We supply solar installers, who want a battery for larger homes and small farms that two people can carry in and set up.
We need a stacked high-voltage battery storage system: a floor-standing tower of battery sections with its own control section, feeding a separate inverter.

1. Volume: 10,000 towers a year.
2. At least 30 kWh usable, and 25 kW continuously at any state of charge.
3. The inverter's battery input takes 500 to 900 V DC. Its cables end in touch-proof 6 mm battery plugs, an RJ45 plug (CAN or Modbus) and an M6 earth lug.
4. Overall size, with fittings and wall fixings: at most 620 wide, 430 deep and 1,600 mm high.
5. Nothing that has to be carried may weigh over 45 kg. Two people with hand tools set the tower up within an hour.
6. A 12 mm finger must reach nothing live, even on a half-built stack. A section must not seat the wrong way round.
7. Floors are up to 8 mm out of level across the footprint. Skirting boards are up to 25 mm thick. Walls take M8 anchors.
8. The tower must stay up when pushed or pulled with 400 N at its top edge, toward or away from the wall.
9. It works at 0 to 40 °C, meets IP55, and has no filters or other routine upkeep.
10. If a cell leaves its safe limits, both poles must be cut off, even if one switching device has stuck closed. Gas from a failed cell must escape without bursting the housing.
11. A faulty section must be exchangeable on site.

We have general press, sheet, machining, moulding, welding, coating and electronics assembly shops, and regular suppliers of castings, forgings, extrusions, springs, rubber, plating, cells and switchgear.

The designer's answer:

**How many cells, and in how many boxes**

The inverter's window settles the string. I take lithium iron phosphate pouch cells of 3.2 V and 50 Ah, 0.87 kg each, used between 2.7 and 3.6 V. With 32 cells in a module, six modules store 192 × 160 Wh = 30.7 kWh. I plan to use about 95% of that, which leaves 29.2 kWh and misses the 30. Eight modules reach 256 × 3.6 = 922 V, above the inverter's 900. Seven give 224 cells, 716.8 V nominal, 605 to 806 V over the range, and 35.8 kWh, of which 34 is usable. At 50 A the empty end still delivers 605 × 50 = 30 kW.

Much larger modules fail on weight. The cells of one module weigh 32 × 0.87 = 27.8 kg, and I estimate 39 kg complete. Five modules of 45 cells would carry 39 kg of cells each and come to about 50 kg.

The cells stand on their long edge, 117 high, in a row across the width. That gives a pitch of 170. Standing on their short edge they would need about 150 more per module, and seven of those alone exceed 1,600 mm. With a base of 40 and a control unit of 150, the housing is 540 × 350 × 1,380.

**A joint that nobody has to make by hand**

There are eight joints between tiers, and each passes two power paths, earth and signals. Loose leads would mean 32 plugs to make by hand, behind doors that have to be sealed. I put one connector in each joint instead, and let the tier's own weight close it. Each module carries its cells between one pin and one socket. A second pair is a straight return, bridged in the base, so both poles arrive at the top.

A 39 kg box lowered by two people doesn't arrive within a millimetre, so the handles also guide. At each end of a floor, three steel tongues slide over the handle below from 36 mm above the seat and leave 0.6 of play. The connector's tubes meet only at 25 mm. The base is never lifted by handles, so two folded guides take their place there. The handles sit 31 mm behind the middle, over the centre of mass. A module turned back to front therefore lands on them and stands tilted, one side more than 36 mm too high, which can't be overlooked.

The socket floats on two ribbed rubber bushes, with 2 mm of rubber between screw and flange, so 0.6 of offset squeezes it by 30%. The pins are alike, but the socket's earth tower stands 3 mm taller than the power towers, and the signal pins are short. So earth wipes 8 mm, power 5 and signals 3. When a tier is lifted, the interlock in the signal contacts opens first, about 2 mm before power parts, and cuts the supply of the contactors' coils. But a brisk lift at 200 mm/s covers that in 2 / 200 = 0.01 s, about what a contactor takes to open, so the connector could still arc under load. Before release, one of the two bolts that hold the control unit down at the back must therefore also work a switch in this interlock, in the dry inside the hood, which opens while the bolt is being undone.

For fingers, each socket contact lies 8 mm down a hole 7.4 wide. Each pin has a plastic tip and stands inside a tube that narrows to under 12 mm.

**Shells that are also the frame**

The lowest module carries six others and the control unit, about 244 kg or 2.4 kN. On the 1.2 mm front and end walls alone, over 1,120 mm of foot flange, that is 1.8 MPa. A separate frame would have nothing to do. Each module's shell is steel DC01, welded and powder coated: a folded wall, a rim with shoulder, neck and lip, and a drawn floor. The wall's blank is nearly 1.3 m long, so it is cut and folded. The shorter rails, beams, lids and covers are stamped, which 70,000 modules a year justify.

Water is kept out by a neck 24 mm high and an EPDM lip that lies down on its rim. A flat foam ring 8 mm wide would need some 130 N even at 10 kPa. The control unit weighs only about 100 N, so it would ride on the foam. The lip needs about 50 N.

**Keeping pouches pressed and cool**

Pouch cells have to be held under pressure while they swell. Every four share a foam pad, squeezed from 10 to 8.6 mm. If the cells swell by 8%, the pad goes to 8.6 − 4 × 12.2 × 0.08 = 4.7 mm and pushes with an estimated 2.6 kN. Two hard stainless straps of 10 × 0.8 round die-cast aluminium end plates hold that with four runs, at 2,600 / 32 = 81 MPa. The PC-ABS cassettes round the cells stand 0.5 mm apart, so the pads set the force and the plastic doesn't.

Fans would need filters, so I rely on the shell. I estimate 95 W a module at 50 A. One full hour puts 342 kJ into 27.8 kg of cells, about 12 K at 1 kJ/kgK. From 40 °C that ends near 52 °C.

Each module has a relief valve that opens at 2 kPa. Lid and cover aren't sealed, so that pressure reaches the floor above and pushes up on the 517 × 327 inside the seal with about 340 N as the valve opens. The control unit weighs only about 100 N, so above the top module its tie bolts have to hold it down.

**Cutting off 800 volts**

Each module has two monitor boards, of sixteen cells each, and its own 100 A fuse. The control unit puts a contactor in each pole, an 80 A fuse in plus and a shunt in minus, behind a two-pole 63 A breaker. Two contactors alone can't cut both poles once one has welded, so the breaker has a shunt trip that the controller fires. The power leads are 16 mm², 3.1 A/mm² at 50 A. The bars are 16 × 2 copper, 1.6 A/mm². Cells, switchgear, fuses, valves, panel sockets and feet are bought.

**Standing by a wall**

The tower weighs 287 kg, 2,815 N, with its mass about 31 mm behind the middle. The rear feet's pads end 155 behind the middle, so a push toward the wall rocks it at 2,815 × 124 / 1,380 = 253 N. Two galvanised brackets therefore tie the top to the wall. Their anchors lie 18 mm above the hood, where a long drill bit reaches. Two straps of 30 × 2 run down the back from hood to base, and with a third bolt in the right end they keep the tiers from lifting.

**Order of building**

Shells are welded, coated and fitted with seals. Cells, pads and cassettes are stacked between the end plates, pressed and strapped, then linked by welded copper. The pack is lowered, pushed 20 mm back under the rim, set down in structural adhesive and bolted. Plug, leads, lid, handles and cover follow. On site come the base with its two straps, levelled by a key through its deck, then the modules, control unit, brackets, bolts and cables.

**Against the brief**

1. Volume: the processes are chosen for 10,000 towers. Not costed.
2. Energy and power: met electrically, with 34 kWh usable by estimate and 30 kW at the lowest voltage. Continuous use, one full cycle after another, is missed on heat, as point 9 says.
3. Inverter: met, 605 to 806 V, with matching power and data sockets and an M6 earth stud.
4. Size: met, about 550 × 390 × 1,410 over buttons, valves and brackets.
5. Weight: met at 39 kg. The hour is to be tested.
6. Fingers: met by the connector's geometry, to be confirmed with a probe. Wrong way round: met.
7. Floor and wall: met. The feet have 19 mm of spare thread, 32 mm stays free behind the lower bolt heads, and the bracket slots take M8.
8. Push: to be tested. If the brackets took all of it, each would see 200 N and about 105 MPa from a push at the middle. At a corner the nearer one would see 400 × 420 / 300 = 560 N and about 290 MPa, which its DX51D steel isn't sure to bear. So either the feet's share has to be worked out, or the brackets made thicker.
9. Upkeep: met, since there are only membrane vents. IP55 is to be tested. Heat: missed, since a second full discharge soon after the first, at 40 °C, is not covered. Before release, the cells need a better path for their heat to the shell, worked out for repeated cycles at 25 kW and then tested. The model doesn't yet have this path. Cold: not shown. Charging at 25 kW takes 31 to 41 A, and such cells accept little charge near 0 °C. Their maker's limit there has to be obtained, and a heater added if it is lower; the model has none.
10. Cut-off: the circuit provides for it; to be tested with the controller's software. Gas release is to be tested.
11. Exchange: missed for now. With three bolts and the site's cables undone, the tiers lift off, but only from the top down, and nothing yet rules out a brisk lift under load, which could arc. For the interlock switch at the control unit's bolt, two things have to be worked out: where the bolt's tip presses it, and how its wires join the interlock, since the hood lifts off and its plug has no free way. The model doesn't yet have this switch.

I accept three weak spots. The pack is bonded in, so the spare part is a whole module. A fault in the lowest module means lifting off everything above it. The hood unscrews from below, so changing the main fuse means taking the control unit off the stack.

design.py (build123d, millimetres) builds the pieces and their assembly, and ends with product, the parts list, where each made piece names the folder of its shop programs. Its other words: bodies: what moves as one, the first standing still; joins: how the copies of a body hold; joints: a tree, each at 0 in the pose drawn; flexible: thin and springy; stops: copies that meet at the end of a range; order: each copy with the way it comes from, and how far; show: about six seconds of the product at work; yearly: how many are made in a year; spec: the ratings, loads, sizes and flows of such a product; tools: tool points with their payload; harnesses: wires and cables with their ends, holds and runs, cut to length. Part 1 of 5:

FILE: design.py
"""Stacked high-voltage home battery: a base, seven modules of 32 pouch cells, and a control unit."""
from collections import defaultdict
from itertools import pairwise
from math import asin, atan2, degrees, hypot, radians, tan

from build123d import *


# ---------------------------------------------------------------- tower
# Heights within a tier are counted from that tier's lower edge.
WIDTH, DEPTH, CORNER = 540, 350, 6
MODULES, PITCH = 7, 170
BASE_H, CONTROL_H, TRAY_H = 40, 150, 30
CONTROL_Z = BASE_H + MODULES * PITCH
AMPS = 50
WALL_T, RIM_T, PAN_T = 1.2, 1.5, 1  # walls; rim rails; floors, lids and covers
CLEAR = {2.5: 2.9, 3: 3.4, 3.5: 4, 4: 4.5, 5: 5.5, 6: 6.6, 8: 9, 10: 11}  # clearance holes
CLINCH_HOLE, CLINCH_BODY = {5: 6.4, 6: 8.7}, {5: (8.7, 2), 6: (11, 4)}  # clinch nuts, by thread
STANDOFF_D = {2.5: 4.2, 3: 4.2, 4: 7.1}  # clinch standoffs, by thread
COLLAR_H = {1: 1.1, 1.2: 1.3, 1.5: 1.3, 2: 1.3}  # tapped collar, by thickness of sheet: with it M4 has three turns or more
DRAFT, DRILL_POINT = 0.5, 0.3  # degrees; diameters
CRUSH, ROOT_R = 0.3, 0.5  # in plastic: interference over a peg's corners; radius of inside corners
SIDES = (-1, 1)

# ---------------------------------------------------------------- shell
RETURN = 25  # the wall turns in so far at the back, to a seam that is welded and ground flush
INSIDE = (WIDTH - 2 * WALL_T, DEPTH - 2 * WALL_T, CORNER - WALL_T)  # the plan within the walls
FOOT_W, FOOT_END, SEAM = 7, 20, 1  # flange that a tier stands on, its distance from the corners, gap there
NECK_IN, LIP_IN, RIM_H = 15, 9.5, 24
NECK_X, NECK_Y = WIDTH / 2 - NECK_IN - RIM_T, DEPTH / 2 - NECK_IN - RIM_T  # inner faces of the neck
NECK_SCREW_H = 13.5  # above the shoulder
SEAL_Z, FLOOR_Z, FLOOR_IN = 28, 44, 18.5  # undersides of the floor's flange and its raised middle
FLOOR_TOP = FLOOR_Z + PAN_T
SKIRT_H, SKIRT_R = 12, 2  # a module's floor is turned down all round, and laps the wall by 10
DRAW_R, PUNCH_R, DIE_R = 15, 3, 4  # drawn pans: corner in plan, bottom and flange radius
FLOOR_BEAD_X, FLOOR_BEAD_L, FLOOR_BEAD_W, FLOOR_BEAD_H = (-183, -120, -57, 35, 183), 300, 34, 8  # they carry the pack, and pass the guard and the earth stud
FLOOR_BEAD_SLOPE, FLOOR_BEAD_R = 35, 5
SEAL_BEND, SEAL_BACK, SEAL_ROOT, SEAL_EDGE = 2, 2, 2.8, 0.7  # the seal's lip is bent so far, with about 50 N in all
SEAL_TIP, SEAL_R = 12.3, 3  # from the wall's outside; bent, the tip lies 1 further out, in the middle of the rim's land
BEAM_T, BEAM_X, BEAM_W, BEAM_L = 3, 248, 44, 216  # under the floor; _X: its outer edge
GUIDE_PLAY, GUIDE_TIP, GUIDE_KNEE, GUIDE_FLARE, END_TONGUE, SIDE_TONGUE = 0.6, 5.5, 14, 4.5, 22, 30  # the beam's tongues
TIE_X, TIE_Z, BASE_TIE_Z = 150, 126, 27  # tie bolts in the backs of hood and base
LOCK_Y, LOCK_Z = -140, 19.3  # the bolt in the tray's right end, whose tip reaches under the rim's lip
EARTH_STUD, GLAND_PLAY = (-20, -136), 0.3  # in the floor
VALVE_AT, VALVE_D, VALVE_BORE, VALVE_H, VALVE_WINDOW_Z = (110, 105), 30, 26, 7, 3.5  # relief valve in a module's right end, (y, z)
MOUNT_W, MOUNT_H, TIE_BRIDGE_L, TIE_BRIDGE_W, TIE_BRIDGE_H = 13, 4.6, 22, 5, 3.5  # mounts and lanced bridges for cable ties

# ---------------------------------------------------------------- lid, cover, guard, handles
LID_TOP, COVER_TOP = PITCH + 4, PITCH + RIM_H - 1
LID_FLANGE_H, STEP_Y = 17, -50
LID_SCREW_Y = (-40, 98, 145)
STEP_SCREWS = [(116 * i, STEP_Y + 6.5) for i in range(-2, 3)]
COVER_SCREWS = [(x, -149.5) for x in (-224, 43, 207, 243)]
COVER_GAP, CSK_D, CSK_HOLE = 1.5, 7, 5.8
LEDGE_W, LEDGE_L, LEDGE_LIP, LEDGE_TAB = 15, 500, 6, 14  # it is LEDGE_W wide only at the screws, so that the pack passes
LEDGE_TIE_X, LEDGE_TIE_DOWN, TIE_HOLE = (-80, 20), 34, 4  # tabs for cable ties, which hang free below the shoulder
GUARD_L, GUARD_W, GUARD_H, GUARD_FLANGE, GUARD_Y = 91, 46, 19, 14, -132
RIVET_X, RIVET_Y, RIVET_D, RIVET_HEAD, RIVET_SINK = 54.5, 12.5, 3, 5.2, 0.6
HANDLE_D, HANDLE_SPAN, HANDLE_Y, HANDLE_R = 7, 102, 31, 12
HANDLE_OFF, HANDLE_UP, HANDLE_DOWN = 11.5, 25, 6
GUIDE_X, GUIDE_L, GUIDE_H = NECK_X - HANDLE_OFF - HANDLE_D / 2, HANDLE_SPAN + HANDLE_D, NECK_SCREW_H + HANDLE_UP + HANDLE_D / 2  # a handle's inner side, length, top
POST_D, POST_L, POST_R = 6, HANDLE_OFF - HANDLE_D / 2, 0.3  # thinner than the rod, so that the guide tongues pass
POST_THREAD, POST_BLANK, POST_SHANK, POST_RUNOUT, POST_COLLAR_D, POST_COLLAR_T = 5, 4.48, 7, 1.2, 12, 1.5
LID_WASHER_D, LID_WASHER_T, LID_SPRING_T, LID_SCREW_L = 9, 0.8, 0.9, 8

# ---------------------------------------------------------------- stack connector (heights from the cover's top)
CONN_X, CONN_Y = 114, -135
CONN_L, CONN_W, CONN_T, CONN_SCREW_X = 86, 26, 4, 35.5
SOCKET_W, SOCKET_R = 33, 9  # the upper connector's flange reaches further to the rear
CONTACTS = {"series": (-18.5, 0), "return": (18.5, 0), "earth": (0, 14)}
TOWER_H = {"series": 17, "return": 17, "earth": 20}  # earth makes first, and the interlock in the signal insert last
TOWER_D, TOWER_LIP, WELL_D, WELL_DEPTH = 11.3, 8, 15.6, 10  # the lip keeps a fingertip 6 from the contact
SLEEVE_D, SHROUD_D, SHROUD_BORE, SHROUD_H, SHROUD_REACH = 13.4, 17.8, 13.6, 12, 10  # a power contact's shroud takes a lug's palm up to 13 wide
TAIL_D, TAIL_PROUD, TAIL_THREAD, TAIL_DRILL, TAIL_HOLE, TAIL_TAP, TAIL_GROOVE = 10, 1, 5, 4.2, 11.5, 10.2, (11, 13)  # a contact's tail takes a lug M5
PIN_D, PIN_L, PIN_SHOULDER, PIN_TAIL, PIN_TIP, PIN_BORE, PIN_CROSS_D, PIN_CROSS_Z = 6, 23.5, 1.5, 20, 3, 3, 2.5, 4
CONTACT_D, CONTACT_L, CONTACT_NOSE, SOCKET_BORE, SOCKET_DEPTH = 8.5, 35, 19.5, 6.2, 16.5
BAND_D, BAND_L, BAND_T, BAND_SET, BAND_PINCH = 6.9, 6.6, 0.15, 1, 0.15
SIGNAL_Y, SIGNAL_L, SIGNAL_W, SIGNAL_H, SIGNAL_STEM, SIGNAL_PITCH = -2.5, 16, 11.5, 10, 9, 3.8
SIGNAL_GAP, SIGNAL_PIN_L = 1.2, 4.5  # between the mated inserts
BUSH_D, BUSH_WALL, SHOULDER_D, FLOAT = 9.5, 1, 5.5, 1.5  # FLOAT: room round the socket in its window
GASKET_FREE, GASKET_FITTED, PLUG_BOSS = 1.5, 1, 8  # under the plug, whose bosses limit the squeeze
PLUG_WALL, PLUG_RIB = 2, 1.4
PLUG_Z = FLOOR_TOP + GASKET_FITTED
PLUG_GAP = PITCH + PLUG_Z - COVER_TOP  # from the socket's seat to the plug's

# ---------------------------------------------------------------- cell pack (about its own middle)
CELLS, CELL_VOLTS, CELL_T, CELL_H, CELL_L, TERRACE = 32, 3.2, 12.2, 117, 260, 6
TAB_W, TAB_T, TAB_Z, TAB_OFF = 28, 0.3, 21, 0.3
TAB_FOLD_L, TAB_FOLD_H, TAB_SLOT, TAB_FUNNEL = 4, 1.4, 3.6, 1.5  # a tab is free for 9 from seal to weld, with a relief fold: it follows its swelling cell by 1.5
WEB_T, PAD_FREE, PAD_FITTED = 1.2, 10, 8.6  # the pads, of microcellular PU, are the pack's spring: 0.35 kN when new; 4.7 thick and 2.6 kN once the cells have swollen by 8 %
BAY, CASSETTE_L, CASSETTE_H, CASSETTE_WALL = 4 * CELL_T + WEB_T + PAD_FITTED, 272, 122, 1.5  # a bay reaches from web to web
CASSETTE_GAP, CASSETTE_R = 0.5, 3  # the cassettes never butt, so that their tolerance and warmth don't reach the straps
PILOT_Z, PILOT_W, PILOT_H, PILOT_L, PILOT_PLAY = 41.5, 3, 5, 6, (0.8, 0.15)  # two on each inner cassette; play along the pack, and in height
BAY_X = [(i - (CELLS / 4 - 1) / 2) * BAY for i in range(CELLS // 4)]
CELL_X = [x + s * (PAD_FITTED / 2 + n * CELL_T) for x in BAY_X for s, n in ((-1, 1.5), (-1, 0.5), (1, 0.5), (1, 1.5))]
TAB_X = [x + SIDES[i % 2] * TAB_OFF for i, x in enumerate(CELL_X)]
LINK_SPANS = {"Tab link": TAB_X[1] - TAB_X[0], "Wide link": TAB_X[2] - TAB_X[1]}  # the wide one crosses a pad
CELL_PLAY = (CASSETTE_H - CELL_H) / 2 - CASSETTE_WALL  # above, below and behind a cell; its seal has twice as much
CELL_Y = (CASSETTE_L - CELL_L) / 2 - CASSETTE_WALL - CELL_PLAY
STACK_X = (len(BAY_X) * BAY + WEB_T) / 2
LINER_T, LINER_LIP, CUT_R = 0.25, 16, 3
PACK_L, PACK_H, PACK_FRONT_Y = CASSETTE_L + 2 * LINER_T, CASSETTE_H + 2 * LINER_T, -101  # over the liner
PACK_Y, PACK_Z, PACK_SHIFT = PACK_FRONT_Y + PACK_L / 2, FLOOR_TOP + PACK_H / 2, 20  # it is lowered, then pushed back by PACK_SHIFT
CARRIER_T, CARRIER_H, CARRIER_RIB, CARRIER_PLAY = 2, 94, 8, 0.5  # _H: over its ribs; its margins run on under the straps
END_T, END_H, END_R, END_WALL, END_RIB, CAST_DRAFT = 16, PACK_H, 13, 3.5, 2.4, 1.5  # pockets have twice the draft
END_NOTCH, END_NOTCH_H = 10, 96  # the plate is cut back so far, and over such a height, that it keeps 14 from terminal and tab
GATE_RELIEF_D, GATE_RELIEF = 12, 1  # in the plate's face, for the stub of the end cassette's gate
END_NOSE = DEPTH / 2 - WALL_T - PACK_Y - 0.3  # it stops the pack at the back wall, over its bolt holes
PACK_BOLT_X, PACK_BOLT_Y, PACK_BOLT_HOLE, PACK_TAP, PACK_HOLE = STACK_X + 6, 100, 8, 14, 18  # _Y: from the handles' middle
STRAP_W, STRAP_T, STRAP_Z, STRAP_PLAY, STRAP_LAP = 10, 0.8, 55, 0.3, 40
STRAP_Y = (-PACK_L / 2 - CARRIER_T, PACK_L / 2)  # its inner faces: on the carrier, and on the liner
LINK_T, LINK_H, LINK_R, PEG_D, PEG_SPAN = 1, 7, 1.5, 2.5, 18  # a leg is flat over 4.5, for a weld 3 wide
LINKS = [((a + b) / 2, SIDES[i % 2], "Wide link" if i % 4 == 1 else "Tab link") for i, (a, b) in enumerate(pairwise(TAB_X))]  # x, lower or upper row, piece
SENSE_PIN_Z, SENSE_PIN_W, SENSE_PIN_TOP, SENSE_PIN_POINT, TERMINAL_SLIT = 15, 1.5, 13.2, 0.5, 10  # a link's pin stands in the other row, on an arm 22 long
BOARD_T, BOARD_R, BOARD_HOLE, LINK_PIN_HOLE, TERMINAL_PIN_HOLE = 1.6, 2, 3.2, 2.2, 2.5  # a pin's point finds its hole from 0.7 aside
GROUP = CELLS // 2  # cells that one monitor chip reads
PROBES = [(TAB_X[i] + 3.5, -12) for i in (5, 13, 21, 29)]  # thermistors on the sense board's underside, whose tips are bonded to these cells' shoulders
PROBE_BODY, PROBE_HOLE, PROBE_REACH = (3.6, 2), 4.4, (PACK_L - CELL_L) / 2 + CELL_Y - 0.2  # _REACH: behind the carrier
SENSE_L, SENSE_H, SENSE_OFF = 466, 38, 10  # _OFF: in front of the carrier's back
SENSE_PEGS, SENSE_POST_D = [(TAB_X[i], 0) for i in (1, 10, 22, 30)], 5
MONITOR_X, MONITOR_SPAN = -88, 80  # middle of the two monitor boards, and from one to the other: the pins of both tap headers then lie over a pad, 5 from the links
MONITOR_L, MONITOR_H, MONITOR_OFF = 76, 96, 19
MONITOR_WAYS = [*[f"CELL{i}" for i in range(GROUP + 1)], "NTC1", "NTC2", "CELL0"]  # a monitor board's own names for its twenty ways
TAP_GAP, CHAIN_AT, CHAIN_NETS = 33, (-13, 42.5), ("UP_P", "UP_N", "DOWN_P", "DOWN_N")  # between the headers of sense and monitor board; the daisy chain's header
TAP_HEADER_SPAN, TAP_HEADER_MOUTH = 18, 9  # from pin 1 to the last pair, and to the mouth
TAP_HEADER_X = [MONITOR_X + s * ((MONITOR_SPAN + MONITOR_L) / 2 + TAP_GAP + TAP_HEADER_MOUTH) for s in SIDES]  # on the sense board
MONITOR_HOLES = [(i * 32.5, -j * 43) for i in SIDES for j in SIDES]  # a screw in the corner between its two plugs, and three pegs
MONITOR_SCREWS, MONITOR_PEGS = [[(MONITOR_X + s * (MONITOR_SPAN / 2 - x), -s * y) for s in SIDES for x, y in holes]  # on the carrier; the right board is turned by 180 degrees
                                for holes in (MONITOR_HOLES[:1], MONITOR_HOLES[1:])]
TERMINAL_X, TERMINAL_Z, TERMINAL_OFF, TERMINAL_T, TERMINAL_W = 241, 29, 19, 1.5, 15
INSERT_D, INSERT_L, INSERT_FLANGE_D, INSERT_FLANGE_T = 6.4, 10, 10, 1  # the joint is clamped on the flange, with no plastic in it
TERMINAL_BOLT_L, CONTACT_SCREW_L, CONICAL_WASHERS = 12, 10, {5: (11, 1.2), 6: (14, 1.5)}  # DIN 6796, by thread
PACK_FUSE_SPAN, PACK_FUSE_TAG, PACK_FUSE_BODY = 70, 1.2, (22, 52)  # it must break the voltage of the whole string
LINK_TOP = CARRIER_T + LINK_H
LINK_COVER_TIES = {"minus": [(-130, 54), (12, 54)], "plus": [(LINKS[26][0], 28)]}  # on two ears; between two links

# ---------------------------------------------------------------- base, inside
BASE_GAP, BASE_FLOOR_Z = 2, 14  # the feet, set before the tower is stacked, hold the skirt at least so far off the ground
FEET = [(i * 205, j * 140) for i in SIDES for j in SIDES]
DECK_TOP = BASE_H + COVER_TOP - PITCH
CHANNEL_W, CHANNEL_T = 40, 2
BEAD_L, BEAD_W, BEAD_H, BEAD_Y = 190, 10, 3, (-70, 0, 70)
FOOT_KEY, KEY_HOLE = 5, 8  # the feet are set from above, with a hexagon key through the deck
BASE_EARTH_STUD = (CONN_X, -5)

# ---------------------------------------------------------------- control unit
DISPLAY_W, DISPLAY_H, DISPLAY_T, BUTTON_Z, LCD_Z = 90, 118, 1, 77, 122
LCD_HOLES, LCD_OFF, LCD_WINDOW = [(i * 37.5, j * 15.5) for i in SIDES for j in SIDES], 10, (65, 17, 1)
BUTTON_D, BUTTON_HEAD, BUTTON_CAP, BUTTON_TRAVEL = 19, 22, 14.5, 2.5
BUTTON_L, BUTTON_TAGS, DATA_DEPTH = 37, [(0, -4.75), (0, 0), (-4.75, 0), (4.75, 0)], 22  # behind the panel
# inside and right end
HOOD_SCREWS, LUG_W = [(s * x, s * -142) for s in SIDES for x in (-170, 41)], 40
HOOD_BOND, HOOD_STUD, WELD_STUD_FLANGE = (-236, -131), (-236, 125), 1  # the hood's earth lead: on the floor (x, y), inside the front (x, z)
SILL_W, SILL_T, SILL_Z = 7, 2, SEAL_Z + PAN_T + 3.5
HOOD_FOAM, WELD_ROOM = 5, 1  # the sills squeeze the hood's gasket by 30 %; it keeps clear of the floor's seam
SILL_IN = WALL_T + SILL_W
PLATE_T, PLATE_TOP, PLATE_LEFT, PLATE_FRONT, PLATE_BACK = 1.5, 53, -235, -102, 130
PLATE_SCREWS = [(x, y) for x in (-215, 0, 215) for y in (PLATE_FRONT - 14, PLATE_BACK + 14)]
PORT_X, PORT_Z, PORT_L, PORT_H = 240, 94, 276, 84  # the recess; places on its panel are (y, z - PORT_Z)
PORT_STANDOFF, PORT_FOAM = 4, 4  # the standoffs stop the screws at a squeeze of 30 %
PORT_DEPTH = WIDTH / 2 - PORT_STANDOFF - PORT_X
PORT_FLANGE_L, PORT_FLANGE_H = 322, 106
PORT_SCREWS = [(i * 152, j * 30) for i in SIDES for j in SIDES]
PANEL_SCREWS = [(y, -31) for y in (-22, 62.5, 120)]
POWER_PORTS, DATA_PORTS = [(y, -22) for y in (30, 95)], [(26 + 42 * i, 14) for i in range(3)]  # a fingertip has room round each data cap
START_AT, SITE_EARTH_AT, VENT_AT = (-4, 20), (-2, -14), (62.5, -15)
EARTH_COLLAR_D, EARTH_COLLAR_T, EARTH_THREAD_L = 16, 3, 14  # the site's earth stud, M6 at both ends
VENT_WINDOW_Z = 4.5
BREAKER_Y, BREAKER_W, BREAKER_L, BREAKER_NOSE, BREAKER_PROUD = -78, 54, 85, 45, 3
BREAKER_DEPTH, BREAKER_SHOULDER, TOGGLE_PIVOT, TOGGLE_SWING = 68, 44, 62, 60  # from the rail's face
BREAKER_MOUTH_Z, BREAKER_FUNNEL = 24, 4  # its cable entries
TRIP_W, TRIP_DEPTH, TRIP_PITCH = 18, 60, 8  # the shunt trip on its upper side
RAIL_W, RAIL_H, RAIL_TROUGH, RAIL_L, RAIL_SLOT_PITCH, RAIL_STOP = 35, 7.5, 27, 90, 25, 8  # DIN rail, EN 60715
RAIL_X, RAIL_Z = PORT_X + BREAKER_PROUD - BREAKER_DEPTH, PORT_Z + TRIP_W / 2
BRACKET_W, BRACKET_SCREWS = 44, [(-13, -13), (-13, 13)]
FLAP_L, FLAP_H, FLAP_TOP, FLAP_WALL = 66, 72, 20, 2
FOAM_FREE, FOAM_FITTED = 3, 2  # the flap's gasket
HINGE_Y, HINGE_OFF, HINGE_L, HINGE_PIN, LATCH_Y = -42, 10, 28, 3, 43  # from the breaker's middle and the panel
HINGE_W, HINGE_BORE, HINGE_SCREW, HINGE_TAP = 8, 2.98, 8, 5.5  # the pin is pressed into its reamed bore
LATCH_TAB, LATCH_RIB, LATCH_PLAY, LATCH_TURN, LATCH_SWING = 24, 12, 0.2, 90, 0.9  # _SWING: room for the stud's arc about the hinge
FERRULE_D, FERRULE_H, STEM_D, CAM_L, CAM_W, CAM_T = 14, 16, 5, 6.5, 4, 2  # the wing stands above the flap's cup
KEEPER_D, KEEPER_BORE, KEEPER_T, KEEPER_DEPTH, KNURL = 16, 10, 3, 8, 0.2  # its shank is knurled
RAMP_RISE, RAMP_TURN = 2.6, 65  # the keeper's helix
POLE_Y = [y for y, _ in POWER_PORTS]  # plus, minus
INSULATOR_X, INSULATOR_H, FUSE_SPAN, FUSE_BODY, BLADE_W, BLADE_T = -20, 35, 85, (25, 60), 18, 2
CONTACTOR_X, CONTACTOR_D, CONTACTOR_H, CONTACTOR_POLE, CONTACTOR_EAR = 130, 44, 58, 12, 27
BAR_W, BAR_T, BAR_HOLE, BAR_BOLT_L, INSULATOR_BOLT_L = 16, 2, 6.4, 12, 14  # lug M6
OUTLET_REACH, OUTLET_BLADE = 36, 8  # the power socket's tapped blade, behind the panel
EAR_T = 3  # feet of the bought units
RELAY_AT, RELAY_EARS = (85, -62), [(-27, 0), (27, 0)]
RESISTOR_AT, RESISTOR_EARS, RESISTOR_BODY, RESISTOR_LEAD_X = (0, -70), [(-41, 0), (41, 0)], (73, 30, 11), 25
RELAY_H, RELAY_TABS, SHUNT_TAB_X, SPADE_H = 34, (13, 8), 18, 8
LANE_Y = sum(POLE_Y) / 2  # between the poles
HOLDERS = [(18, LANE_Y), (194, LANE_Y)]  # fuses of the thin wires that leave the inlet bars, and the outlet bars
HOLDER_EARS, HOLDER_H, HOLDER_TABS = [(-33, 0), (33, 0)], 22, {"in+": (22, -9), "in-": (22, 9), "1": (-14, -9), "2": (-22, -9), "3": (-22, 9)}
SUPPORT_W, SUPPORT_H, SUPPORT_STEP, SUPPORT_SCREW = 14, CONTACTOR_H + 10, 8, 18  # as high as the contactors' barriers
SUPPORTS, SUPPORT_TURNS = [(64, LANE_Y), (22, -9), (135, -52)], (0, 90, 90)  # the first two carry the bar shield, the last two the signal loom
TIE_EYE, SUPPORT_TIE_Z = 6, SUPPORT_H - 17  # a tie goes through two eyes in a support's upright
TIE_POSTS, TIE_POST_W, TIE_POST_Y, TIE_POST_Z = {"shunt": [-75], "data": [25, 125]}, 12, PLATE_BACK + 4, 106  # tabs that stand up from the plate's rear edge
SHIELD_T, SHIELD_Z, SHIELD_LOW = 1.5, PLATE_TOP + SUPPORT_H, 92  # undersides over the contactors, and under the data sockets
SHIELD_X, SHIELD_Y, SHIELD_SLOPE, SHIELD_APRON = (-38, PORT_X - DATA_DEPTH - 1), (-10, 120), (154, 172), 8  # _APRON: the front edge from the slope on
SHIELD_SCREWS = [(x, y + SUPPORT_SCREW) if turn else (x + SUPPORT_SCREW, y) for (x, y), turn in zip(SUPPORTS[:2], SUPPORT_TURNS)]
SENSOR_AT, SENSOR_L, COIL_Z = (118, LANE_Y), 18, 10
TIE_BRIDGES = {"plus": [(90, -2, 0)], "minus": [(90, -18, 0), (0, -18, 0)], "earth": [(125, -33, 0), (0, -36, 0)],  # x, y, turn
               "feed": [(-54, 72, 90), (-54, -10, 90), (-95, 120, 0), (-180, 120, 0)], "precharge": [(163, 2, 90)], "coils": [(88, 18, 90)],
               "outlet": [(92, 120, 0), (10, 120, 0)], "front": [(-38, -92, 0), (35, -92, 0)]}
SHELF_AT, SHELF_W, SHELF_L, SHELF_H = (-140, 14), 130, 190, 50
SHELF_MOUNT = (SHELF_AT[0] + SHELF_W / 2, -48, PLATE_TOP + 38)  # a cable tie mount on its right leg
SHELF_SCREWS = [(i * (SHELF_W / 2 + 7), j * 80) for i in SIDES for j in SIDES]
SUPPLY_L, SUPPLY_H, SUPPLY_EARS = 122, 40, [(-25, -68), (25, 68)]
MANAGER_W, MANAGER_L, MANAGER_OFF = 120, 180, 12
MANAGER_HOLES = [(x, y) for x, rear in ((-54, 46), (54, 84)) for y in (-84, 0, rear)]  # they keep 14 from the live island at the rear
AUXILIARY_VOLTS, COIL_WATTS = 12, {"PRECHARGE": 3, "PLUS_COIL": 4, "MINUS_COIL": 4, "TRIP": 18}
STACK_WAYS = {"CHAIN_P": "white", "CHAIN_N": "blue", "RING_P": "grey", "RING_N": "violet", "LOOP_OUT": "red", "LOOP_BACK": "brown"}  # signal inserts, from pin 1
JACK_X, JACK_Y, JACK_PEG_SPAN = 52.5, (13, 29.5, 46), 11.43  # pegs of the RJ45 jacks
MANAGER_PLUGS = {  # J1 onward: series, middle, turn, nets from pin 1
    "supply": ("VH", (-34, -82), 0, ["IN_12V", "GND"]),
    "relay": ("XH", (40, -84), 0, ["COIL_12V", "PRECHARGE"]),
    "stack": ("PH", (28, -27), 0, list(STACK_WAYS)),
    "gear": ("XH", (53, -23.5), 90, ["TRIP_12V", "TRIP", "COIL_12V", "PLUS_COIL", "COIL_12V", "MINUS_COIL", "SENSOR", "GND", "START", "GND", "+12V", "START_LAMP"]),
    "hood": ("XH", (-53, 19), 90, ["GND", "+5V", "SDA", "SCL", "PAGE", "GND", "+12V", "PAGE_LAMP"]),
    "shunt": ("XH", (24, 83), 0, ["SHUNT_P", "SHUNT_N", None]),
    "volts": ("RT10", (-53, 75.25), -90, ["PRECHARGED", "OUTLET_PLUS", "OUTLET_MINUS"])}  # screw terminals for 1000 V
HOOD_MOUNT, BACKPACK_END, BACKPACK_SOCKET = (75, 100), 30, (5.5, -6)  # inside the left end, (y, z); the display's socket

# ---------------------------------------------------------------- ties
TIE_W, TIE_T, TIE_SLOT, TIE_BOLT_L, WALL_GAP = 30, 2, 8.5, 14, 40
TIE_HEIGHTS = [BASE_TIE_Z, CONTROL_Z + TIE_Z]  # the modules are caught between base and control unit
TIE_L, TIE_CROP, TIE_BREAK = TIE_HEIGHTS[1] - TIE_HEIGHTS[0] + 24, 4, 0.2
WALL_BRACKET_W, WALL_STEP_Z, ANCHOR_Z, WALL_BRACKET_TOP = 40, 18, 42, 54  # from the upper tie bolt: the anchor lies 18 above the hood, in a drill's reach

UP = (Align.CENTER, Align.CENTER, Align.MIN)
DOWN = (Align.CENTER, Align.CENTER, Align.MAX)


# ================================================================ features
def strip(points, t, r=None):
    """Section of a sheet t thick, bent along its middle line with the inside radius r (one thickness if left out)."""
    with BuildSketch() as section:
        with BuildLine() as middle:
            FilletPolyline(*points, radius=(r or t) + t / 2)
        trace(middle.line, line_width=t)
    return section.sketch


def folded(points, t, plane, start, end, r=None):
    """That section on a plane, from start to end along the plane's normal."""
    with BuildPart() as sheet:
        with BuildSketch(plane.offset(start)):
            add(strip(points, t, r))
        extrude(amount=end - start, dir=plane.z_dir)
    return sheet.part


def block(x, y, z):
    """A box between two values on each axis."""
    with BuildPart() as box:
        with Locations(tuple(sum(pair) / 2 for pair in (x, y, z))):
            Box(*(abs(b - a) for a, b in (x, y, z)))
    return box.part


def turned(*profile):
    """A profile of (diameter, z), revolved about z."""
    with BuildPart() as solid:
        with BuildSketch(Plane.XZ):
            Polygon(*[(d / 2, z) for d, z in profile], align=None)
        revolve(axis=Axis.Z)
    return solid.part


def drafted(d, start, end, draft=DRAFT):
    """A round boss or core, d across at start, that narrows toward end."""
    return turned((0, start), (d, start), (d - 2 * abs(end - start) * tan(radians(draft)), end), (0, end))


def roots(part, *levels):
    """The inside corners of a moulding that lie at these heights."""
    return [edge for z in levels for edge in part.edges().filter_by(Plane.XY).filter_by_position(Axis.Z, z - 0.01, z + 0.01) if edge.is_interior]


def drilled(d, depth):
    """What a twist drill takes out below z = 0."""
    return turned((0, 0), (d, 0), (d, -depth), (0, -depth - DRILL_POINT * d))


def tapped(sheet, places, d, t):
    """The sheet with an extruded, tapped collar at each place; a place's z points to the screw's head."""
    with BuildPart() as part:
        add(sheet)
        with Locations(*places):
            Cylinder((d + t) / 2, t + COLLAR_H[t], align=DOWN)
            Cylinder(d / 2, t + COLLAR_H[t], align=DOWN, mode=Mode.SUBTRACT)
    return part.part


def bridged(sheet, places, t):
    """The sheet with a bridge for a cable tie lanced out along the x of each place."""
    with BuildPart() as part:
        add(sheet)
        for z, mode in ((0, Mode.ADD), (-t, Mode.SUBTRACT)):
            with BuildSketch(*[Plane(place * Plane.XZ.location) for place in places]):
                with Locations((0, z)):
                    Trapezoid(TIE_BRIDGE_L + (t + 2 * z) * tan(radians(45 / 2)), TIE_BRIDGE_H, 45, align=(Align.CENTER, Align.MIN))
            extrude(amount=TIE_BRIDGE_W / 2, both=True, mode=mode)
    return part.part


def drawn(flange, length, width, depth, t, beads=(), skirt=0):
    """A pan, open downward, with its flange (length, width, corner) on z = 0; length, width and depth are inside.
    A bead is sunk into it at each x of beads, and the flange's edge is turned down by skirt."""
    def form(skin):
        top, wider = depth + skin, 2 * (t - skin) * tan(radians(FLOOR_BEAD_SLOPE / 2))
        with BuildPart() as tool:
            if skirt:
                with BuildSketch(Plane.XY.offset(skin)):
                    RectangleRounded(flange[0] - 2 * (t - skin), flange[1] - 2 * (t - skin), flange[2] - t + skin)
                extrude(amount=-skirt - skin)
                fillet(tool.edges().group_by(Axis.Z)[-1], SKIRT_R + skin)
            else:
                with Locations((0, 0, skin)):
                    Box(flange[0] + 20, flange[1] + 20, 5 + skin, align=DOWN)
            with BuildSketch():
                RectangleRounded(length + 2 * skin, width + 2 * skin, DRAW_R + skin)
            extrude(amount=top)
            fillet(tool.edges().group_by(Axis.Z)[-1], PUNCH_R + skin)
            fillet(tool.faces().filter_by(Plane.XY).sort_by(Axis.Z)[1].inner_wires()[0].edges(), DIE_R - skin)
            if beads:
                with BuildSketch(Plane.XY.offset(top)):
                    with Locations(*[(x, 0) for x in beads]):
                        SlotOverall(FLOOR_BEAD_L + wider, FLOOR_BEAD_W + wider, rotation=90)
                extrude(amount=-FLOOR_BEAD_H, taper=90 - FLOOR_BEAD_SLOPE, mode=Mode.SUBTRACT)
                fillet(roots(tool.part, top - FLOOR_BEAD_H), FLOOR_BEAD_R + t - skin)
                fillet([edge for wire in tool.faces().sort_by(Axis.Z)[-1].inner_wires() for edge in wire.edges()], FLOOR_BEAD_R + skin)
        return tool.part

    with BuildPart() as pan:
        with BuildSketch(Plane.XY.offset(-skirt)):
            RectangleRounded(*flange)
        extrude(amount=skirt + depth + 2 * t)
        add(form(t), mode=Mode.INTERSECT)
        add(form(0), mode=Mode.SUBTRACT)
    return pan.part


def facing(origin, normal):
    """A place whose z points along normal."""
    return Plane(origin, x_dir=(0, 1, 0) if normal[0] else (1, 0, 0), z_dir=normal).location


# ================================================================ shell
def foot_flange(length):
    """The flange that a wall stands on: along x, outer face on y = 0, turned toward +y."""
    return folded([(WALL_T / 2, 3 * WALL_T), (WALL_T / 2, WALL_T / 2), (FOOT_W, WALL_T / 2)], WALL_T, Plane.YZ, -length / 2, length / 2)


def skin(low, high):
    """Front and both ends of a tier in one sheet."""
    x, y = (WIDTH - WALL_T) / 2, (DEPTH - WALL_T) / 2
    outline = [(RETURN - WIDTH / 2, y), (-x, y), (-x, -y), (x, -y), (x, y), (WIDTH / 2 - RETURN, y)]
    return folded(outline, WALL_T, Plane.XY, low, high, CORNER - WALL_T)


def wall(height, seam, *holes):
    """That sheet with a foot flange on each of its three sides, and holes (y, z, diameter) in its right end."""
    with BuildPart() as sheet:
        add(skin(seam, height))
        for middle, turn, side in (((0, -DEPTH / 2), 0, WIDTH), ((WIDTH / 2, 0), 90, DEPTH), ((-WIDTH / 2, 0), -90, DEPTH)):
            with Locations(Pos(*middle) * Rot(0, 0, turn)):
                Box(side - 2 * FOOT_END + 2 * WALL_T, 4 * WALL_T, 2.5 * WALL_T, align=UP, mode=Mode.SUBTRACT)  # bend reliefs
                add(foot_flange(side - 2 * FOOT_END))
        for y, z, d in holes:
            with Locations(facing((WIDTH / 2, y, z), (1, 0, 0))):
                Hole(d / 2, WALL_T)
    return sheet.part


def back(height, tie_z=None):
    """Closes the wall at the rear."""
    half = WIDTH / 2 - RETURN
    with BuildPart() as sheet:
        y = (DEPTH - WALL_T) / 2
        add(folded([(y, height), (y, WALL_T / 2), (DEPTH / 2 - FOOT_W, WALL_T / 2)], WALL_T, Plane.YZ, -half, half))
        if tie_z:
            with Locations(*[facing((s * TIE_X, DEPTH / 2, tie_z), (0, 1, 0)) for s in SIDES]):
                Hole(CLINCH_HOLE[5] / 2)
    return sheet.part


def rim_rail(length, web_end, t=RIM_T):
    """Shoulder, neck and lip along x, mitred; the shoulder's outer top edge lies on the x axis."""
    neck, tangent = NECK_IN + RIM_T - t / 2, NECK_IN - RIM_T
    half = [(length / 2, 0), (length / 2 - tangent, tangent), (length / 2 - web_end, tangent), (length / 2 - web_end, NECK_IN + RIM_T)]
    half = list(dict.fromkeys(half))
    with BuildPart() as rail:
        add(folded([(0, -t / 2), (neck, -t / 2), (neck, RIM_H - t / 2), (LIP_IN, RIM_H - t / 2)], t, Plane.YZ, -length / 2, length / 2))
        with BuildSketch():
            Polygon(*half, *[(-x, y) for x, y in half[::-1]], align=None)
            RectangleRounded(length, 4 * NECK_IN, CORNER, align=(Align.CENTER, Align.MIN), mode=Mode.INTERSECT)
        extrude(amount=2 * RIM_H, both=True, mode=Mode.INTERSECT)
    return rail.part


def module_rim_end(side):
    with BuildPart() as rail:
        add(make_base_rim_end())
        with Locations(*[facing((side * (HANDLE_Y + s * HANDLE_SPAN / 2), NECK_IN, NECK_SCREW_H), (0, 1, 0)) for s in SIDES]):
            Hole(CLEAR[5] / 2)
    return tapped(rail.part, [facing((side * y, NECK_IN + RIM_T, NECK_SCREW_H), (0, 1, 0)) for y in LID_SCREW_Y], 4, RIM_T)


def connector_window(round_d):
    """Room for the three contacts' sleeves and the signal insert."""
    with BuildSketch() as window:
        SlotCenterToCenter(2 * CONTACTS["return"][0], round_d)
        with Locations((0, CONTACTS["earth"][1] / 2)):
            SlotCenterToCenter(CONTACTS["earth"][1], round_d, rotation=90)
    return window.sketch


def plug_window(screw_d):
    """What the lower connector needs in floor and gasket."""
    with BuildSketch() as window:
        add(connector_window(WELL_D + 1))
        with Locations((0, SIGNAL_Y)):
            RectangleRounded(SIGNAL_L + 3, SIGNAL_W + 3, 0.5)
        with GridLocations(2 * CONN_SCREW_X, 0, 2, 1):
            Circle(screw_d / 2)
    return window.sketch


def floor(holes, beads=(), skirt=0):
    """Drawn floor: its flange takes the seal, its raised middle clears the handles and guard of the tier below."""
    with BuildPart() as pan:
        add(drawn(INSIDE, WIDTH - 2 * FLOOR_IN, DEPTH - 2 * FLOOR_IN, FLOOR_Z - SEAL_Z, PAN_T, beads, skirt))
        with BuildSketch(Plane.XY.offset(FLOOR_Z - SEAL_Z)):
            with Locations((CONN_X, CONN_Y)):
                add(plug_window(CLEAR[3.5]))
            for at, d in [(EARTH_STUD, 5), *holes]:
                with Locations(at):
                    Circle(d / 2)
        extrude(amount=PAN_T, mode=Mode.SUBTRACT)
    return pan.part


def make_module_wall():
    return wall(PITCH - RIM_T, SEAM, (*VALVE_AT, VALVE_D + GLAND_PLAY))


def make_module_back():
    """One stamping from the foot flange to the rim's lip; shoulder, neck and lip run on over the wall's returns to their mitres."""
    half, y, z = WIDTH / 2 - RETURN, (DEPTH - WALL_T) / 2, PITCH - WALL_T / 2
    with BuildPart() as sheet:
        with Locations(Pos(0, DEPTH / 2, PITCH) * Rot(0, 0, 180)):
            add(rim_rail(WIDTH, NECK_IN - RIM_T, WALL_T))
        add(block((-half - WALL_T, half + WALL_T), (DEPTH / 2 - 2.5 * WALL_T, DEPTH / 2), (0, PITCH)), mode=Mode.SUBTRACT)  # bend reliefs, which the seams fill
        add(folded([(DEPTH / 2 - FOOT_W, z), (y, z), (y, WALL_T / 2), (DEPTH / 2 - FOOT_W, WALL_T / 2)], WALL_T, Plane.YZ, -half, half))
    return sheet.part


def make_rim_rail():
    return rim_rail(WIDTH, NECK_IN - RIM_T)


def make_base_rim_end():
    return rim_rail(DEPTH, NECK_IN + RIM_T)


def make_left_rim_end():
    return module_rim_end(-1)


def make_right_rim_end():
    return module_rim_end(1)


def make_module_floor():
    return floor([((i * PACK_BOLT_X, HANDLE_Y + j * PACK_BOLT_Y), PACK_BOLT_HOLE) for i in SIDES for j in SIDES], FLOOR_BEAD_X, SKIRT_H)


def make_floor_beam():
    """Backs the pack's bolts. Its three tongues slide over a handle of the tier below from 36 above the seat, and have centred the tier before
    the connectors meet at 25. The handles lie behind the middle, so that a tier that is the wrong way round stands on them, 36 high"""
    z, x, y = FLOOR_Z - BEAM_T / 2, GUIDE_X - GUIDE_PLAY - BEAM_T / 2, GUIDE_L / 2 + GUIDE_PLAY + BEAM_T / 2
    window_x, window_y = BEAM_X - END_TONGUE - 4, y + 3 * BEAM_T
    with BuildPart() as beam:
        with BuildSketch(Plane.XY.offset(FLOOR_Z)):
            with Locations((BEAM_X, 0)):
                RectangleRounded(BEAM_W, BEAM_L, BEAM_T, align=(Align.MAX, Align.CENTER))
                Rectangle(2 * (BEAM_X - window_x), 2 * window_y, mode=Mode.SUBTRACT)
            with Locations(*[(PACK_BOLT_X, s * PACK_BOLT_Y) for s in SIDES]):
                Circle(PACK_BOLT_HOLE / 2, mode=Mode.SUBTRACT)
        extrude(amount=-BEAM_T)
        for s in SIDES:
            add(folded([(s * window_y, z), (s * y, z), (s * y, GUIDE_TIP)], BEAM_T, Plane.YZ, BEAM_X - END_TONGUE, BEAM_X))
        add(folded([(window_x, z), (x, z), (x, GUIDE_KNEE), (x - GUIDE_FLARE, GUIDE_TIP + 0.5)], BEAM_T, Plane.XZ, -SIDE_TONGUE / 2, SIDE_TONGUE / 2))
    return beam.part


def make_cover_ledge():
    """Angle inside the neck, its top on z = 0; the socket passes through its notch, and the signal wires are tied to its two tabs."""
    y = WALL_T / 2 - NECK_Y
    with BuildPart() as ledge:
        add(folded([(y, -LEDGE_W), (y, -WALL_T / 2), (LEDGE_W - NECK_Y, -WALL_T / 2)], WALL_T, Plane.YZ, -LEDGE_L / 2, LEDGE_L / 2))
        with BuildSketch():
            with Locations((0, LEDGE_LIP - NECK_Y)):
                Rectangle(LEDGE_L, LEDGE_W, align=(Align.CENTER, Align.MIN))
            with Locations(*COVER_SCREWS):
                Rectangle(LEDGE_TAB, 2 * LEDGE_W, mode=Mode.SUBTRACT)
        extrude(amount=-WALL_T, mode=Mode.SUBTRACT)
        with Locations((CONN_X, -NECK_Y)):
            Box(GUARD_L + 2 * GUARD_FLANGE + 4, 3 * LEDGE_W, 3 * WALL_T, align=DOWN, mode=Mode.SUBTRACT)
        with BuildSketch(Plane.XZ.offset(NECK_Y)):
            with Locations(*[(x, -LEDGE_TIE_DOWN - TIE_HOLE / 2) for x in LEDGE_TIE_X]):
                RectangleRounded(LEDGE_TAB, LEDGE_TIE_DOWN - LEDGE_LIP, CUT_R, align=(Align.CENTER, Align.MIN))
            with Locations(*[(x, TIE_HOLE - LEDGE_TIE_DOWN) for x in LEDGE_TIE_X]):
                Circle(TIE_HOLE / 2, mode=Mode.SUBTRACT)
        extrude(amount=-WALL_T)
    return tapped(ledge.part, COVER_SCREWS, 4, WALL_T)


def make_stack_seal():
    """Hangs under the floor's flange (z = 0), with its heel in the floor's radius. Its lip, drawn free, points outward at 35 degrees from level, so that it slides
    even when dry: a tier's own weight lays it on the rim below, and water from outside presses it shut"""
    def inset(by):
        with BuildSketch() as outline:
            RectangleRounded(WIDTH - 2 * by, DEPTH - 2 * by, SEAL_R)
        return outline.sketch

    low = RIM_H - SEAL_Z - SEAL_BEND
    with BuildPart() as seal:
        extrude(Pos(0, 0, PAN_T) * inset(LIP_IN), amount=-PAN_T - SEAL_BACK)
        for sections, mode in (([(-SEAL_BACK, FLOOR_IN - SEAL_ROOT), (low + SEAL_EDGE, SEAL_TIP), (low, SEAL_TIP)], Mode.ADD),  # z, inset
                               ([(PAN_T, FLOOR_IN), (-SEAL_BACK, FLOOR_IN), (low, SEAL_TIP)], Mode.SUBTRACT)):
            loft([Pos(0, 0, z) * inset(by) for z, by in sections], ruled=True, mode=mode)
        add(floor([]), mode=Mode.SUBTRACT)
    return seal.part


# ================================================================ lid, cover, guard, handles
def make_lid():
    """Its top lies on z = 0; the flanges at the ends stop short of the handles."""
    x, y, z = NECK_X - 3, NECK_Y - 4, -PAN_T / 2
    with BuildPart() as lid:
        add(folded([(STEP_Y - 4, z), (y + 2.5, z), (y + 2.5, LID_FLANGE_H)], PAN_T, Plane.YZ, -x, x))
        for s in SIDES:
            for y0, y1 in ((STEP_Y + 2, HANDLE_Y - HANDLE_SPAN / 2 - 8), (HANDLE_Y + HANDLE_SPAN / 2 + 8, y)):
                add(folded([(s * x, z), (s * (NECK_X - PAN_T / 2), z), (s * (NECK_X - PAN_T / 2), LID_FLANGE_H)], PAN_T, Plane.XZ, -y1, -y0))
        with BuildSketch(Plane.YZ):
            with Locations(*[(at, PITCH + NECK_SCREW_H - LID_TOP) for at in LID_SCREW_Y]):
                Circle(CLEAR[4] / 2)
        extrude(amount=WIDTH, both=True, mode=Mode.SUBTRACT)
    return tapped(lid.part, STEP_SCREWS, 4, PAN_T)


def socket_seat(sheet, screws):
    """The sheet (top on z = 0) with its countersinks and the holes for socket and guard."""
    with BuildPart() as seat:
        add(sheet)
        with BuildSketch():
            with Locations((CONN_X, CONN_Y)):
                add(connector_window(WELL_D + 3 + 2 * FLOAT))
                RectangleRounded(2 * (CONTACTS["return"][0] + SHROUD_REACH + FLOAT), WELL_D + 3 + 2 * FLOAT, FLOAT)  # for the shrouds
            with Locations((CONN_X, GUARD_Y)), GridLocations(2 * RIVET_X, 2 * RIVET_Y, 2, 2):
                Circle(RIVET_D / 2 + 0.05)
        extrude(amount=-PAN_T, mode=Mode.SUBTRACT)
        with Locations(*screws):
            CounterSinkHole(CSK_HOLE / 2, CSK_D / 2, PAN_T, 90)
    return tapped(seat.part, [(CONN_X + s * CONN_SCREW_X, CONN_Y) for s in SIDES], 4, PAN_T)


def make_raised_cover():
    x, low, step = NECK_X - COVER_GAP, LID_TOP - COVER_TOP + PAN_T / 2, STEP_Y - PAN_T / 2
    with BuildPart() as cover:
        add(block((-x, x), (COVER_GAP - NECK_Y, STEP_Y - 8), (0, -PAN_T)))
        add(folded([(STEP_Y - 8, -PAN_T / 2), (step, -PAN_T / 2), (step, low + 3)], PAN_T, Plane.YZ, 3 - x, x - 3))
        add(folded([(step, low + 3), (step, low), (STEP_Y + 13, low)], PAN_T, Plane.YZ, 11 - x, x - 11))
        with Locations(*STEP_SCREWS):
            Hole(CLEAR[4] / 2)
    return socket_seat(cover.part, COVER_SCREWS)


def make_guard_half():
    """One long wall, one short wall and its flange; two of them ring the socket."""
    x, y = (GUARD_L - PAN_T) / 2, (GUARD_W - PAN_T) / 2
    flange = GUARD_W / 2 - 3.5
    with BuildPart() as guard:
        add(folded([(PAN_T / 2 - x, -y), (x, -y), (x, GUARD_W / 2)], PAN_T, Plane.XY, 0, GUARD_H))
        add(block((x - PAN_T, x + PAN_T), (-flange - PAN_T, GUARD_W), (0, 2.5 * PAN_T)), mode=Mode.SUBTRACT)  # bend relief
        add(folded([(x, 3 * PAN_T), (x, PAN_T / 2), (GUARD_L / 2 + GUARD_FLANGE, PAN_T / 2)], PAN_T, Plane.XZ, -flange, flange))
        with Locations(*[(RIVET_X, s * RIVET_Y, PAN_T) for s in SIDES]):
            CounterSinkHole(RIVET_D / 2 + 0.05, RIVET_HEAD / 2, PAN_T, 120)
    return guard.part


def make_handle():
    """Stands in the yz plane; the posts meet it at z = 0."""
    y = HANDLE_SPAN / 2
    with BuildPart() as handle:
        with BuildLine(Plane.YZ) as path:
            FilletPolyline((-y, -HANDLE_DOWN), (-y, HANDLE_UP), (y, HANDLE_UP), (y, -HANDLE_DOWN), radius=HANDLE_R)
        with BuildSketch(Plane((0, -y, -HANDLE_DOWN))):
            Circle(HANDLE_D / 2)
        sweep(path=path.line)
    return handle.part


def handle_post_profile(thread_d):
    """From the shank's tip to the head; the collar stands on z = 0."""
    shank = [(0, -POST_SHANK), (POST_BLANK - 0.7, -POST_SHANK), (thread_d, 0.6 - POST_SHANK)]
    if thread_d > POST_BLANK:
        shank += [(thread_d, -POST_RUNOUT - 0.3), (POST_BLANK, -POST_RUNOUT)]
    return [*shank, (POST_BLANK, 0), (POST_COLLAR_D, 0), (POST_COLLAR_D, POST_COLLAR_T), (POST_D, POST_COLLAR_T), (POST_D, POST_L), (0, POST_L)]


def make_handle_post():
    """Collar stud: its head is projection welded to the handle's leg, and its shank takes a sealing nut outside the neck."""
    with BuildPart() as post:
        add(turned(*handle_post_profile(POST_THREAD)))
        fillet(post.edges().filter_by(GeomType.CIRCLE).filter_by_position(Axis.Z, 0, POST_L), POST_R)
    return post.part


# ================================================================ stack connector
def connector_flange(width=CONN_W, corner=6):
    with BuildSketch() as flange:
        with Locations((0, -CONN_W / 2)):
            RectangleRounded(CONN_L, width, corner, align=(Align.CENTER, Align.MIN))
        with Locations((0, CONTACTS["earth"][1] / 2)):
            SlotCenterToCenter(CONTACTS["earth"][1], WELL_D + 3.4, rotation=90)
    return flange.sketch


def contact_tail(end, way):
    """Profile of a contact's knurled tail, which ends at z = end; the body is moulded into its groove."""
    near, far = [end - way * at for at in TAIL_GROOVE]
    return [(TAIL_D, far), (CONTACT_D, far), (CONTACT_D, near), (TAIL_D, near), (TAIL_D, end), (0, end)]


def socket_blank():
    return turned((0, 0), (CONTACT_D, 0), (CONTACT_D, -CONTACT_NOSE), (TAIL_D, -CONTACT_NOSE), *contact_tail(-CONTACT_L, -1))

def pin_blank():
    """The melt runs through its cross hole and its bore to the insulating tip."""
    with BuildPart() as blank:
        add(turned((0, -PIN_L), (PIN_D, -PIN_L), (PIN_D, PIN_SHOULDER), (TAIL_D, PIN_SHOULDER), *contact_tail(PIN_TAIL, 1)))
        with Locations(facing((0, 0, -PIN_L), (0, 0, -1))):
            add(drilled(PIN_BORE, PIN_L + PIN_CROSS_Z + PIN_BORE / 2), mode=Mode.SUBTRACT)
        with Locations(facing((0, 0, PIN_CROSS_Z), (0, 1, 0))):
            Hole(PIN_CROSS_D / 2)
    return blank.part


def tapped_tail(blank, end, way):
    with BuildPart() as contact:
        add(blank)
        with Locations(facing((0, 0, end), (0, 0, way))):
            add(drilled(TAIL_DRILL, TAIL_HOLE), mode=Mode.SUBTRACT)
            Hole(TAIL_THREAD / 2, TAIL_TAP)
    return contact.part


def contact_sleeve(x, root, tail):
    """Round the tail of the contact at x. A power contact's stands in a shroud that opens toward its own end of the connector: the two cheeks keep its lug
    from turning, and wall it off from the earth lugs and the signal wires"""
    way = 1 if tail > root else -1
    end, top = tail - way * TAIL_PROUD, tail + way * SHROUD_H
    if not x:
        return drafted(SLEEVE_D, root, end, 2 * DRAFT)
    with BuildPart() as sleeve:
        for z, toward, d, reach, draft, mode in ((root, way, SHROUD_D, SHROUD_REACH, 2 * DRAFT, Mode.ADD), (top, -way, SHROUD_BORE, 2 * SHROUD_REACH, DRAFT, Mode.SUBTRACT)):
            with BuildSketch(Plane((0, 0, z), (x, 0, 0), (0, 0, toward))):
                Circle(d / 2)
                Rectangle(reach, d, align=(Align.MIN, Align.CENTER))
            extrude(amount=abs(top - root), taper=draft, mode=mode)
        add(drafted((SHROUD_D + SHROUD_BORE) / 2, root, end, 2 * DRAFT))
    return sleeve.part


def make_socket_body():
    """Upper connector, moulded over its three contacts."""
    well_floor = CONN_T - WELL_DEPTH
    with BuildPart() as body:
        extrude(connector_flange(SOCKET_W, SOCKET_R), amount=CONN_T, taper=2 * DRAFT)
        for name, at in CONTACTS.items():
            top, seat = TOWER_H[name], TOWER_H[name] - TOWER_LIP
            with Locations(at):
                add(drafted(WELL_D + 3, 0, well_floor - 2))
                add(contact_sleeve(at[0], 0, seat - CONTACT_L))
                add(drafted(WELL_D, CONN_T, well_floor), mode=Mode.SUBTRACT)
                add(turned((0, well_floor), (TOWER_D, well_floor), (TOWER_D - 0.4, top - 1.2), (TOWER_D - 2.4, top), (0, top)))
                add(turned((0, top), (PIN_D + 1.4, top), (PIN_D + 0.6, seat), (0, seat)), mode=Mode.SUBTRACT)
            with Locations((*at, seat)):
                add(socket_blank(), mode=Mode.SUBTRACT)
        fillet(roots(body.part, well_floor), ROOT_R)
        with BuildSketch():
            with Locations((0, SIGNAL_Y)):
                Rectangle(SIGNAL_L + 0.1, SIGNAL_W + 0.1)
            with GridLocations(2 * CONN_SCREW_X, 0, 2, 1):
                Circle(BUSH_D / 2)
        extrude(amount=CONN_T, taper=DRAFT, mode=Mode.SUBTRACT)
    return body.part


def make_plug_body():
    """Lower connector, moulded over its three pins, which it tips against fingers. Its tubes find the towers before the pins touch;
    a rim and a rib stiffen the flange over its gasket"""
    mouth = CONN_T - WELL_DEPTH + 1 - PLUG_GAP
    with BuildPart() as body:
        extrude(connector_flange(), amount=CONN_T, taper=2 * DRAFT)
        with BuildSketch(Plane.XY.offset(CONN_T)):
            add(connector_flange())
            offset(amount=-PLUG_RIB)
            Rectangle(CONN_L, PLUG_RIB, mode=Mode.SUBTRACT)
            with Locations((0, SIGNAL_Y)):
                RectangleRounded(SIGNAL_L + 2 * PLUG_RIB, SIGNAL_W + 2 * PLUG_RIB, PLUG_RIB, mode=Mode.SUBTRACT)
        extrude(amount=PLUG_WALL - CONN_T, taper=2 * DRAFT, mode=Mode.SUBTRACT)
        for at in CONTACTS.values():
            with Locations(at):
                add(drafted(WELL_D - 0.2, 0, mouth))
                add(turned((0, mouth), (TOWER_D + 2.7, mouth), (TOWER_D + 0.5, mouth + 1.5), (TOWER_D, 0), (0, 0)), mode=Mode.SUBTRACT)
        with GridLocations(2 * CONN_SCREW_X, 0, 2, 1):
            add(drafted(PLUG_BOSS, PLUG_WALL, 10))
            add(drafted(PLUG_BOSS, 0, -GASKET_FITTED))
            add(drafted(2.9, 10, -GASKET_FITTED), mode=Mode.SUBTRACT)
        fillet(roots(body.part, 0, PLUG_WALL), ROOT_R)
        for at in CONTACTS.values():
            with Locations(at):
                add(contact_sleeve(at[0], PLUG_WALL, PIN_TAIL))
        with Locations(*CONTACTS.values()):
            add(turned((0, 0), (PIN_D, 0), (PIN_D, -PIN_L - PIN_TIP / 2), (PIN_D - 2, -PIN_L - PIN_TIP), (0, -PIN_L - PIN_TIP)))
            add(pin_blank(), mode=Mode.SUBTRACT)
        with BuildSketch():
            with Locations((0, SIGNAL_Y)):
                Rectangle(SIGNAL_L + 0.1, SIGNAL_W + 0.1)
        extrude(amount=CONN_T, taper=DRAFT, mode=Mode.SUBTRACT)
    return body.part


def make_socket_contact():
    """Its mouth lies on z = 0, over the groove for the band."""
    with BuildPart() as contact:
        add(tapped_tail(socket_blank(), -CONTACT_L, -1))
        add(drilled(SOCKET_BORE, SOCKET_DEPTH), mode=Mode.SUBTRACT)
        with Locations((0, 0, -BAND_SET)):
            Cylinder(BAND_D / 2, BAND_L, align=DOWN, mode=Mode.SUBTRACT)
    return contact.part


def make_pin_contact():
    """In the plug's coordinates"""
    return tapped_tail(pin_blank(), PIN_TAIL, 1)
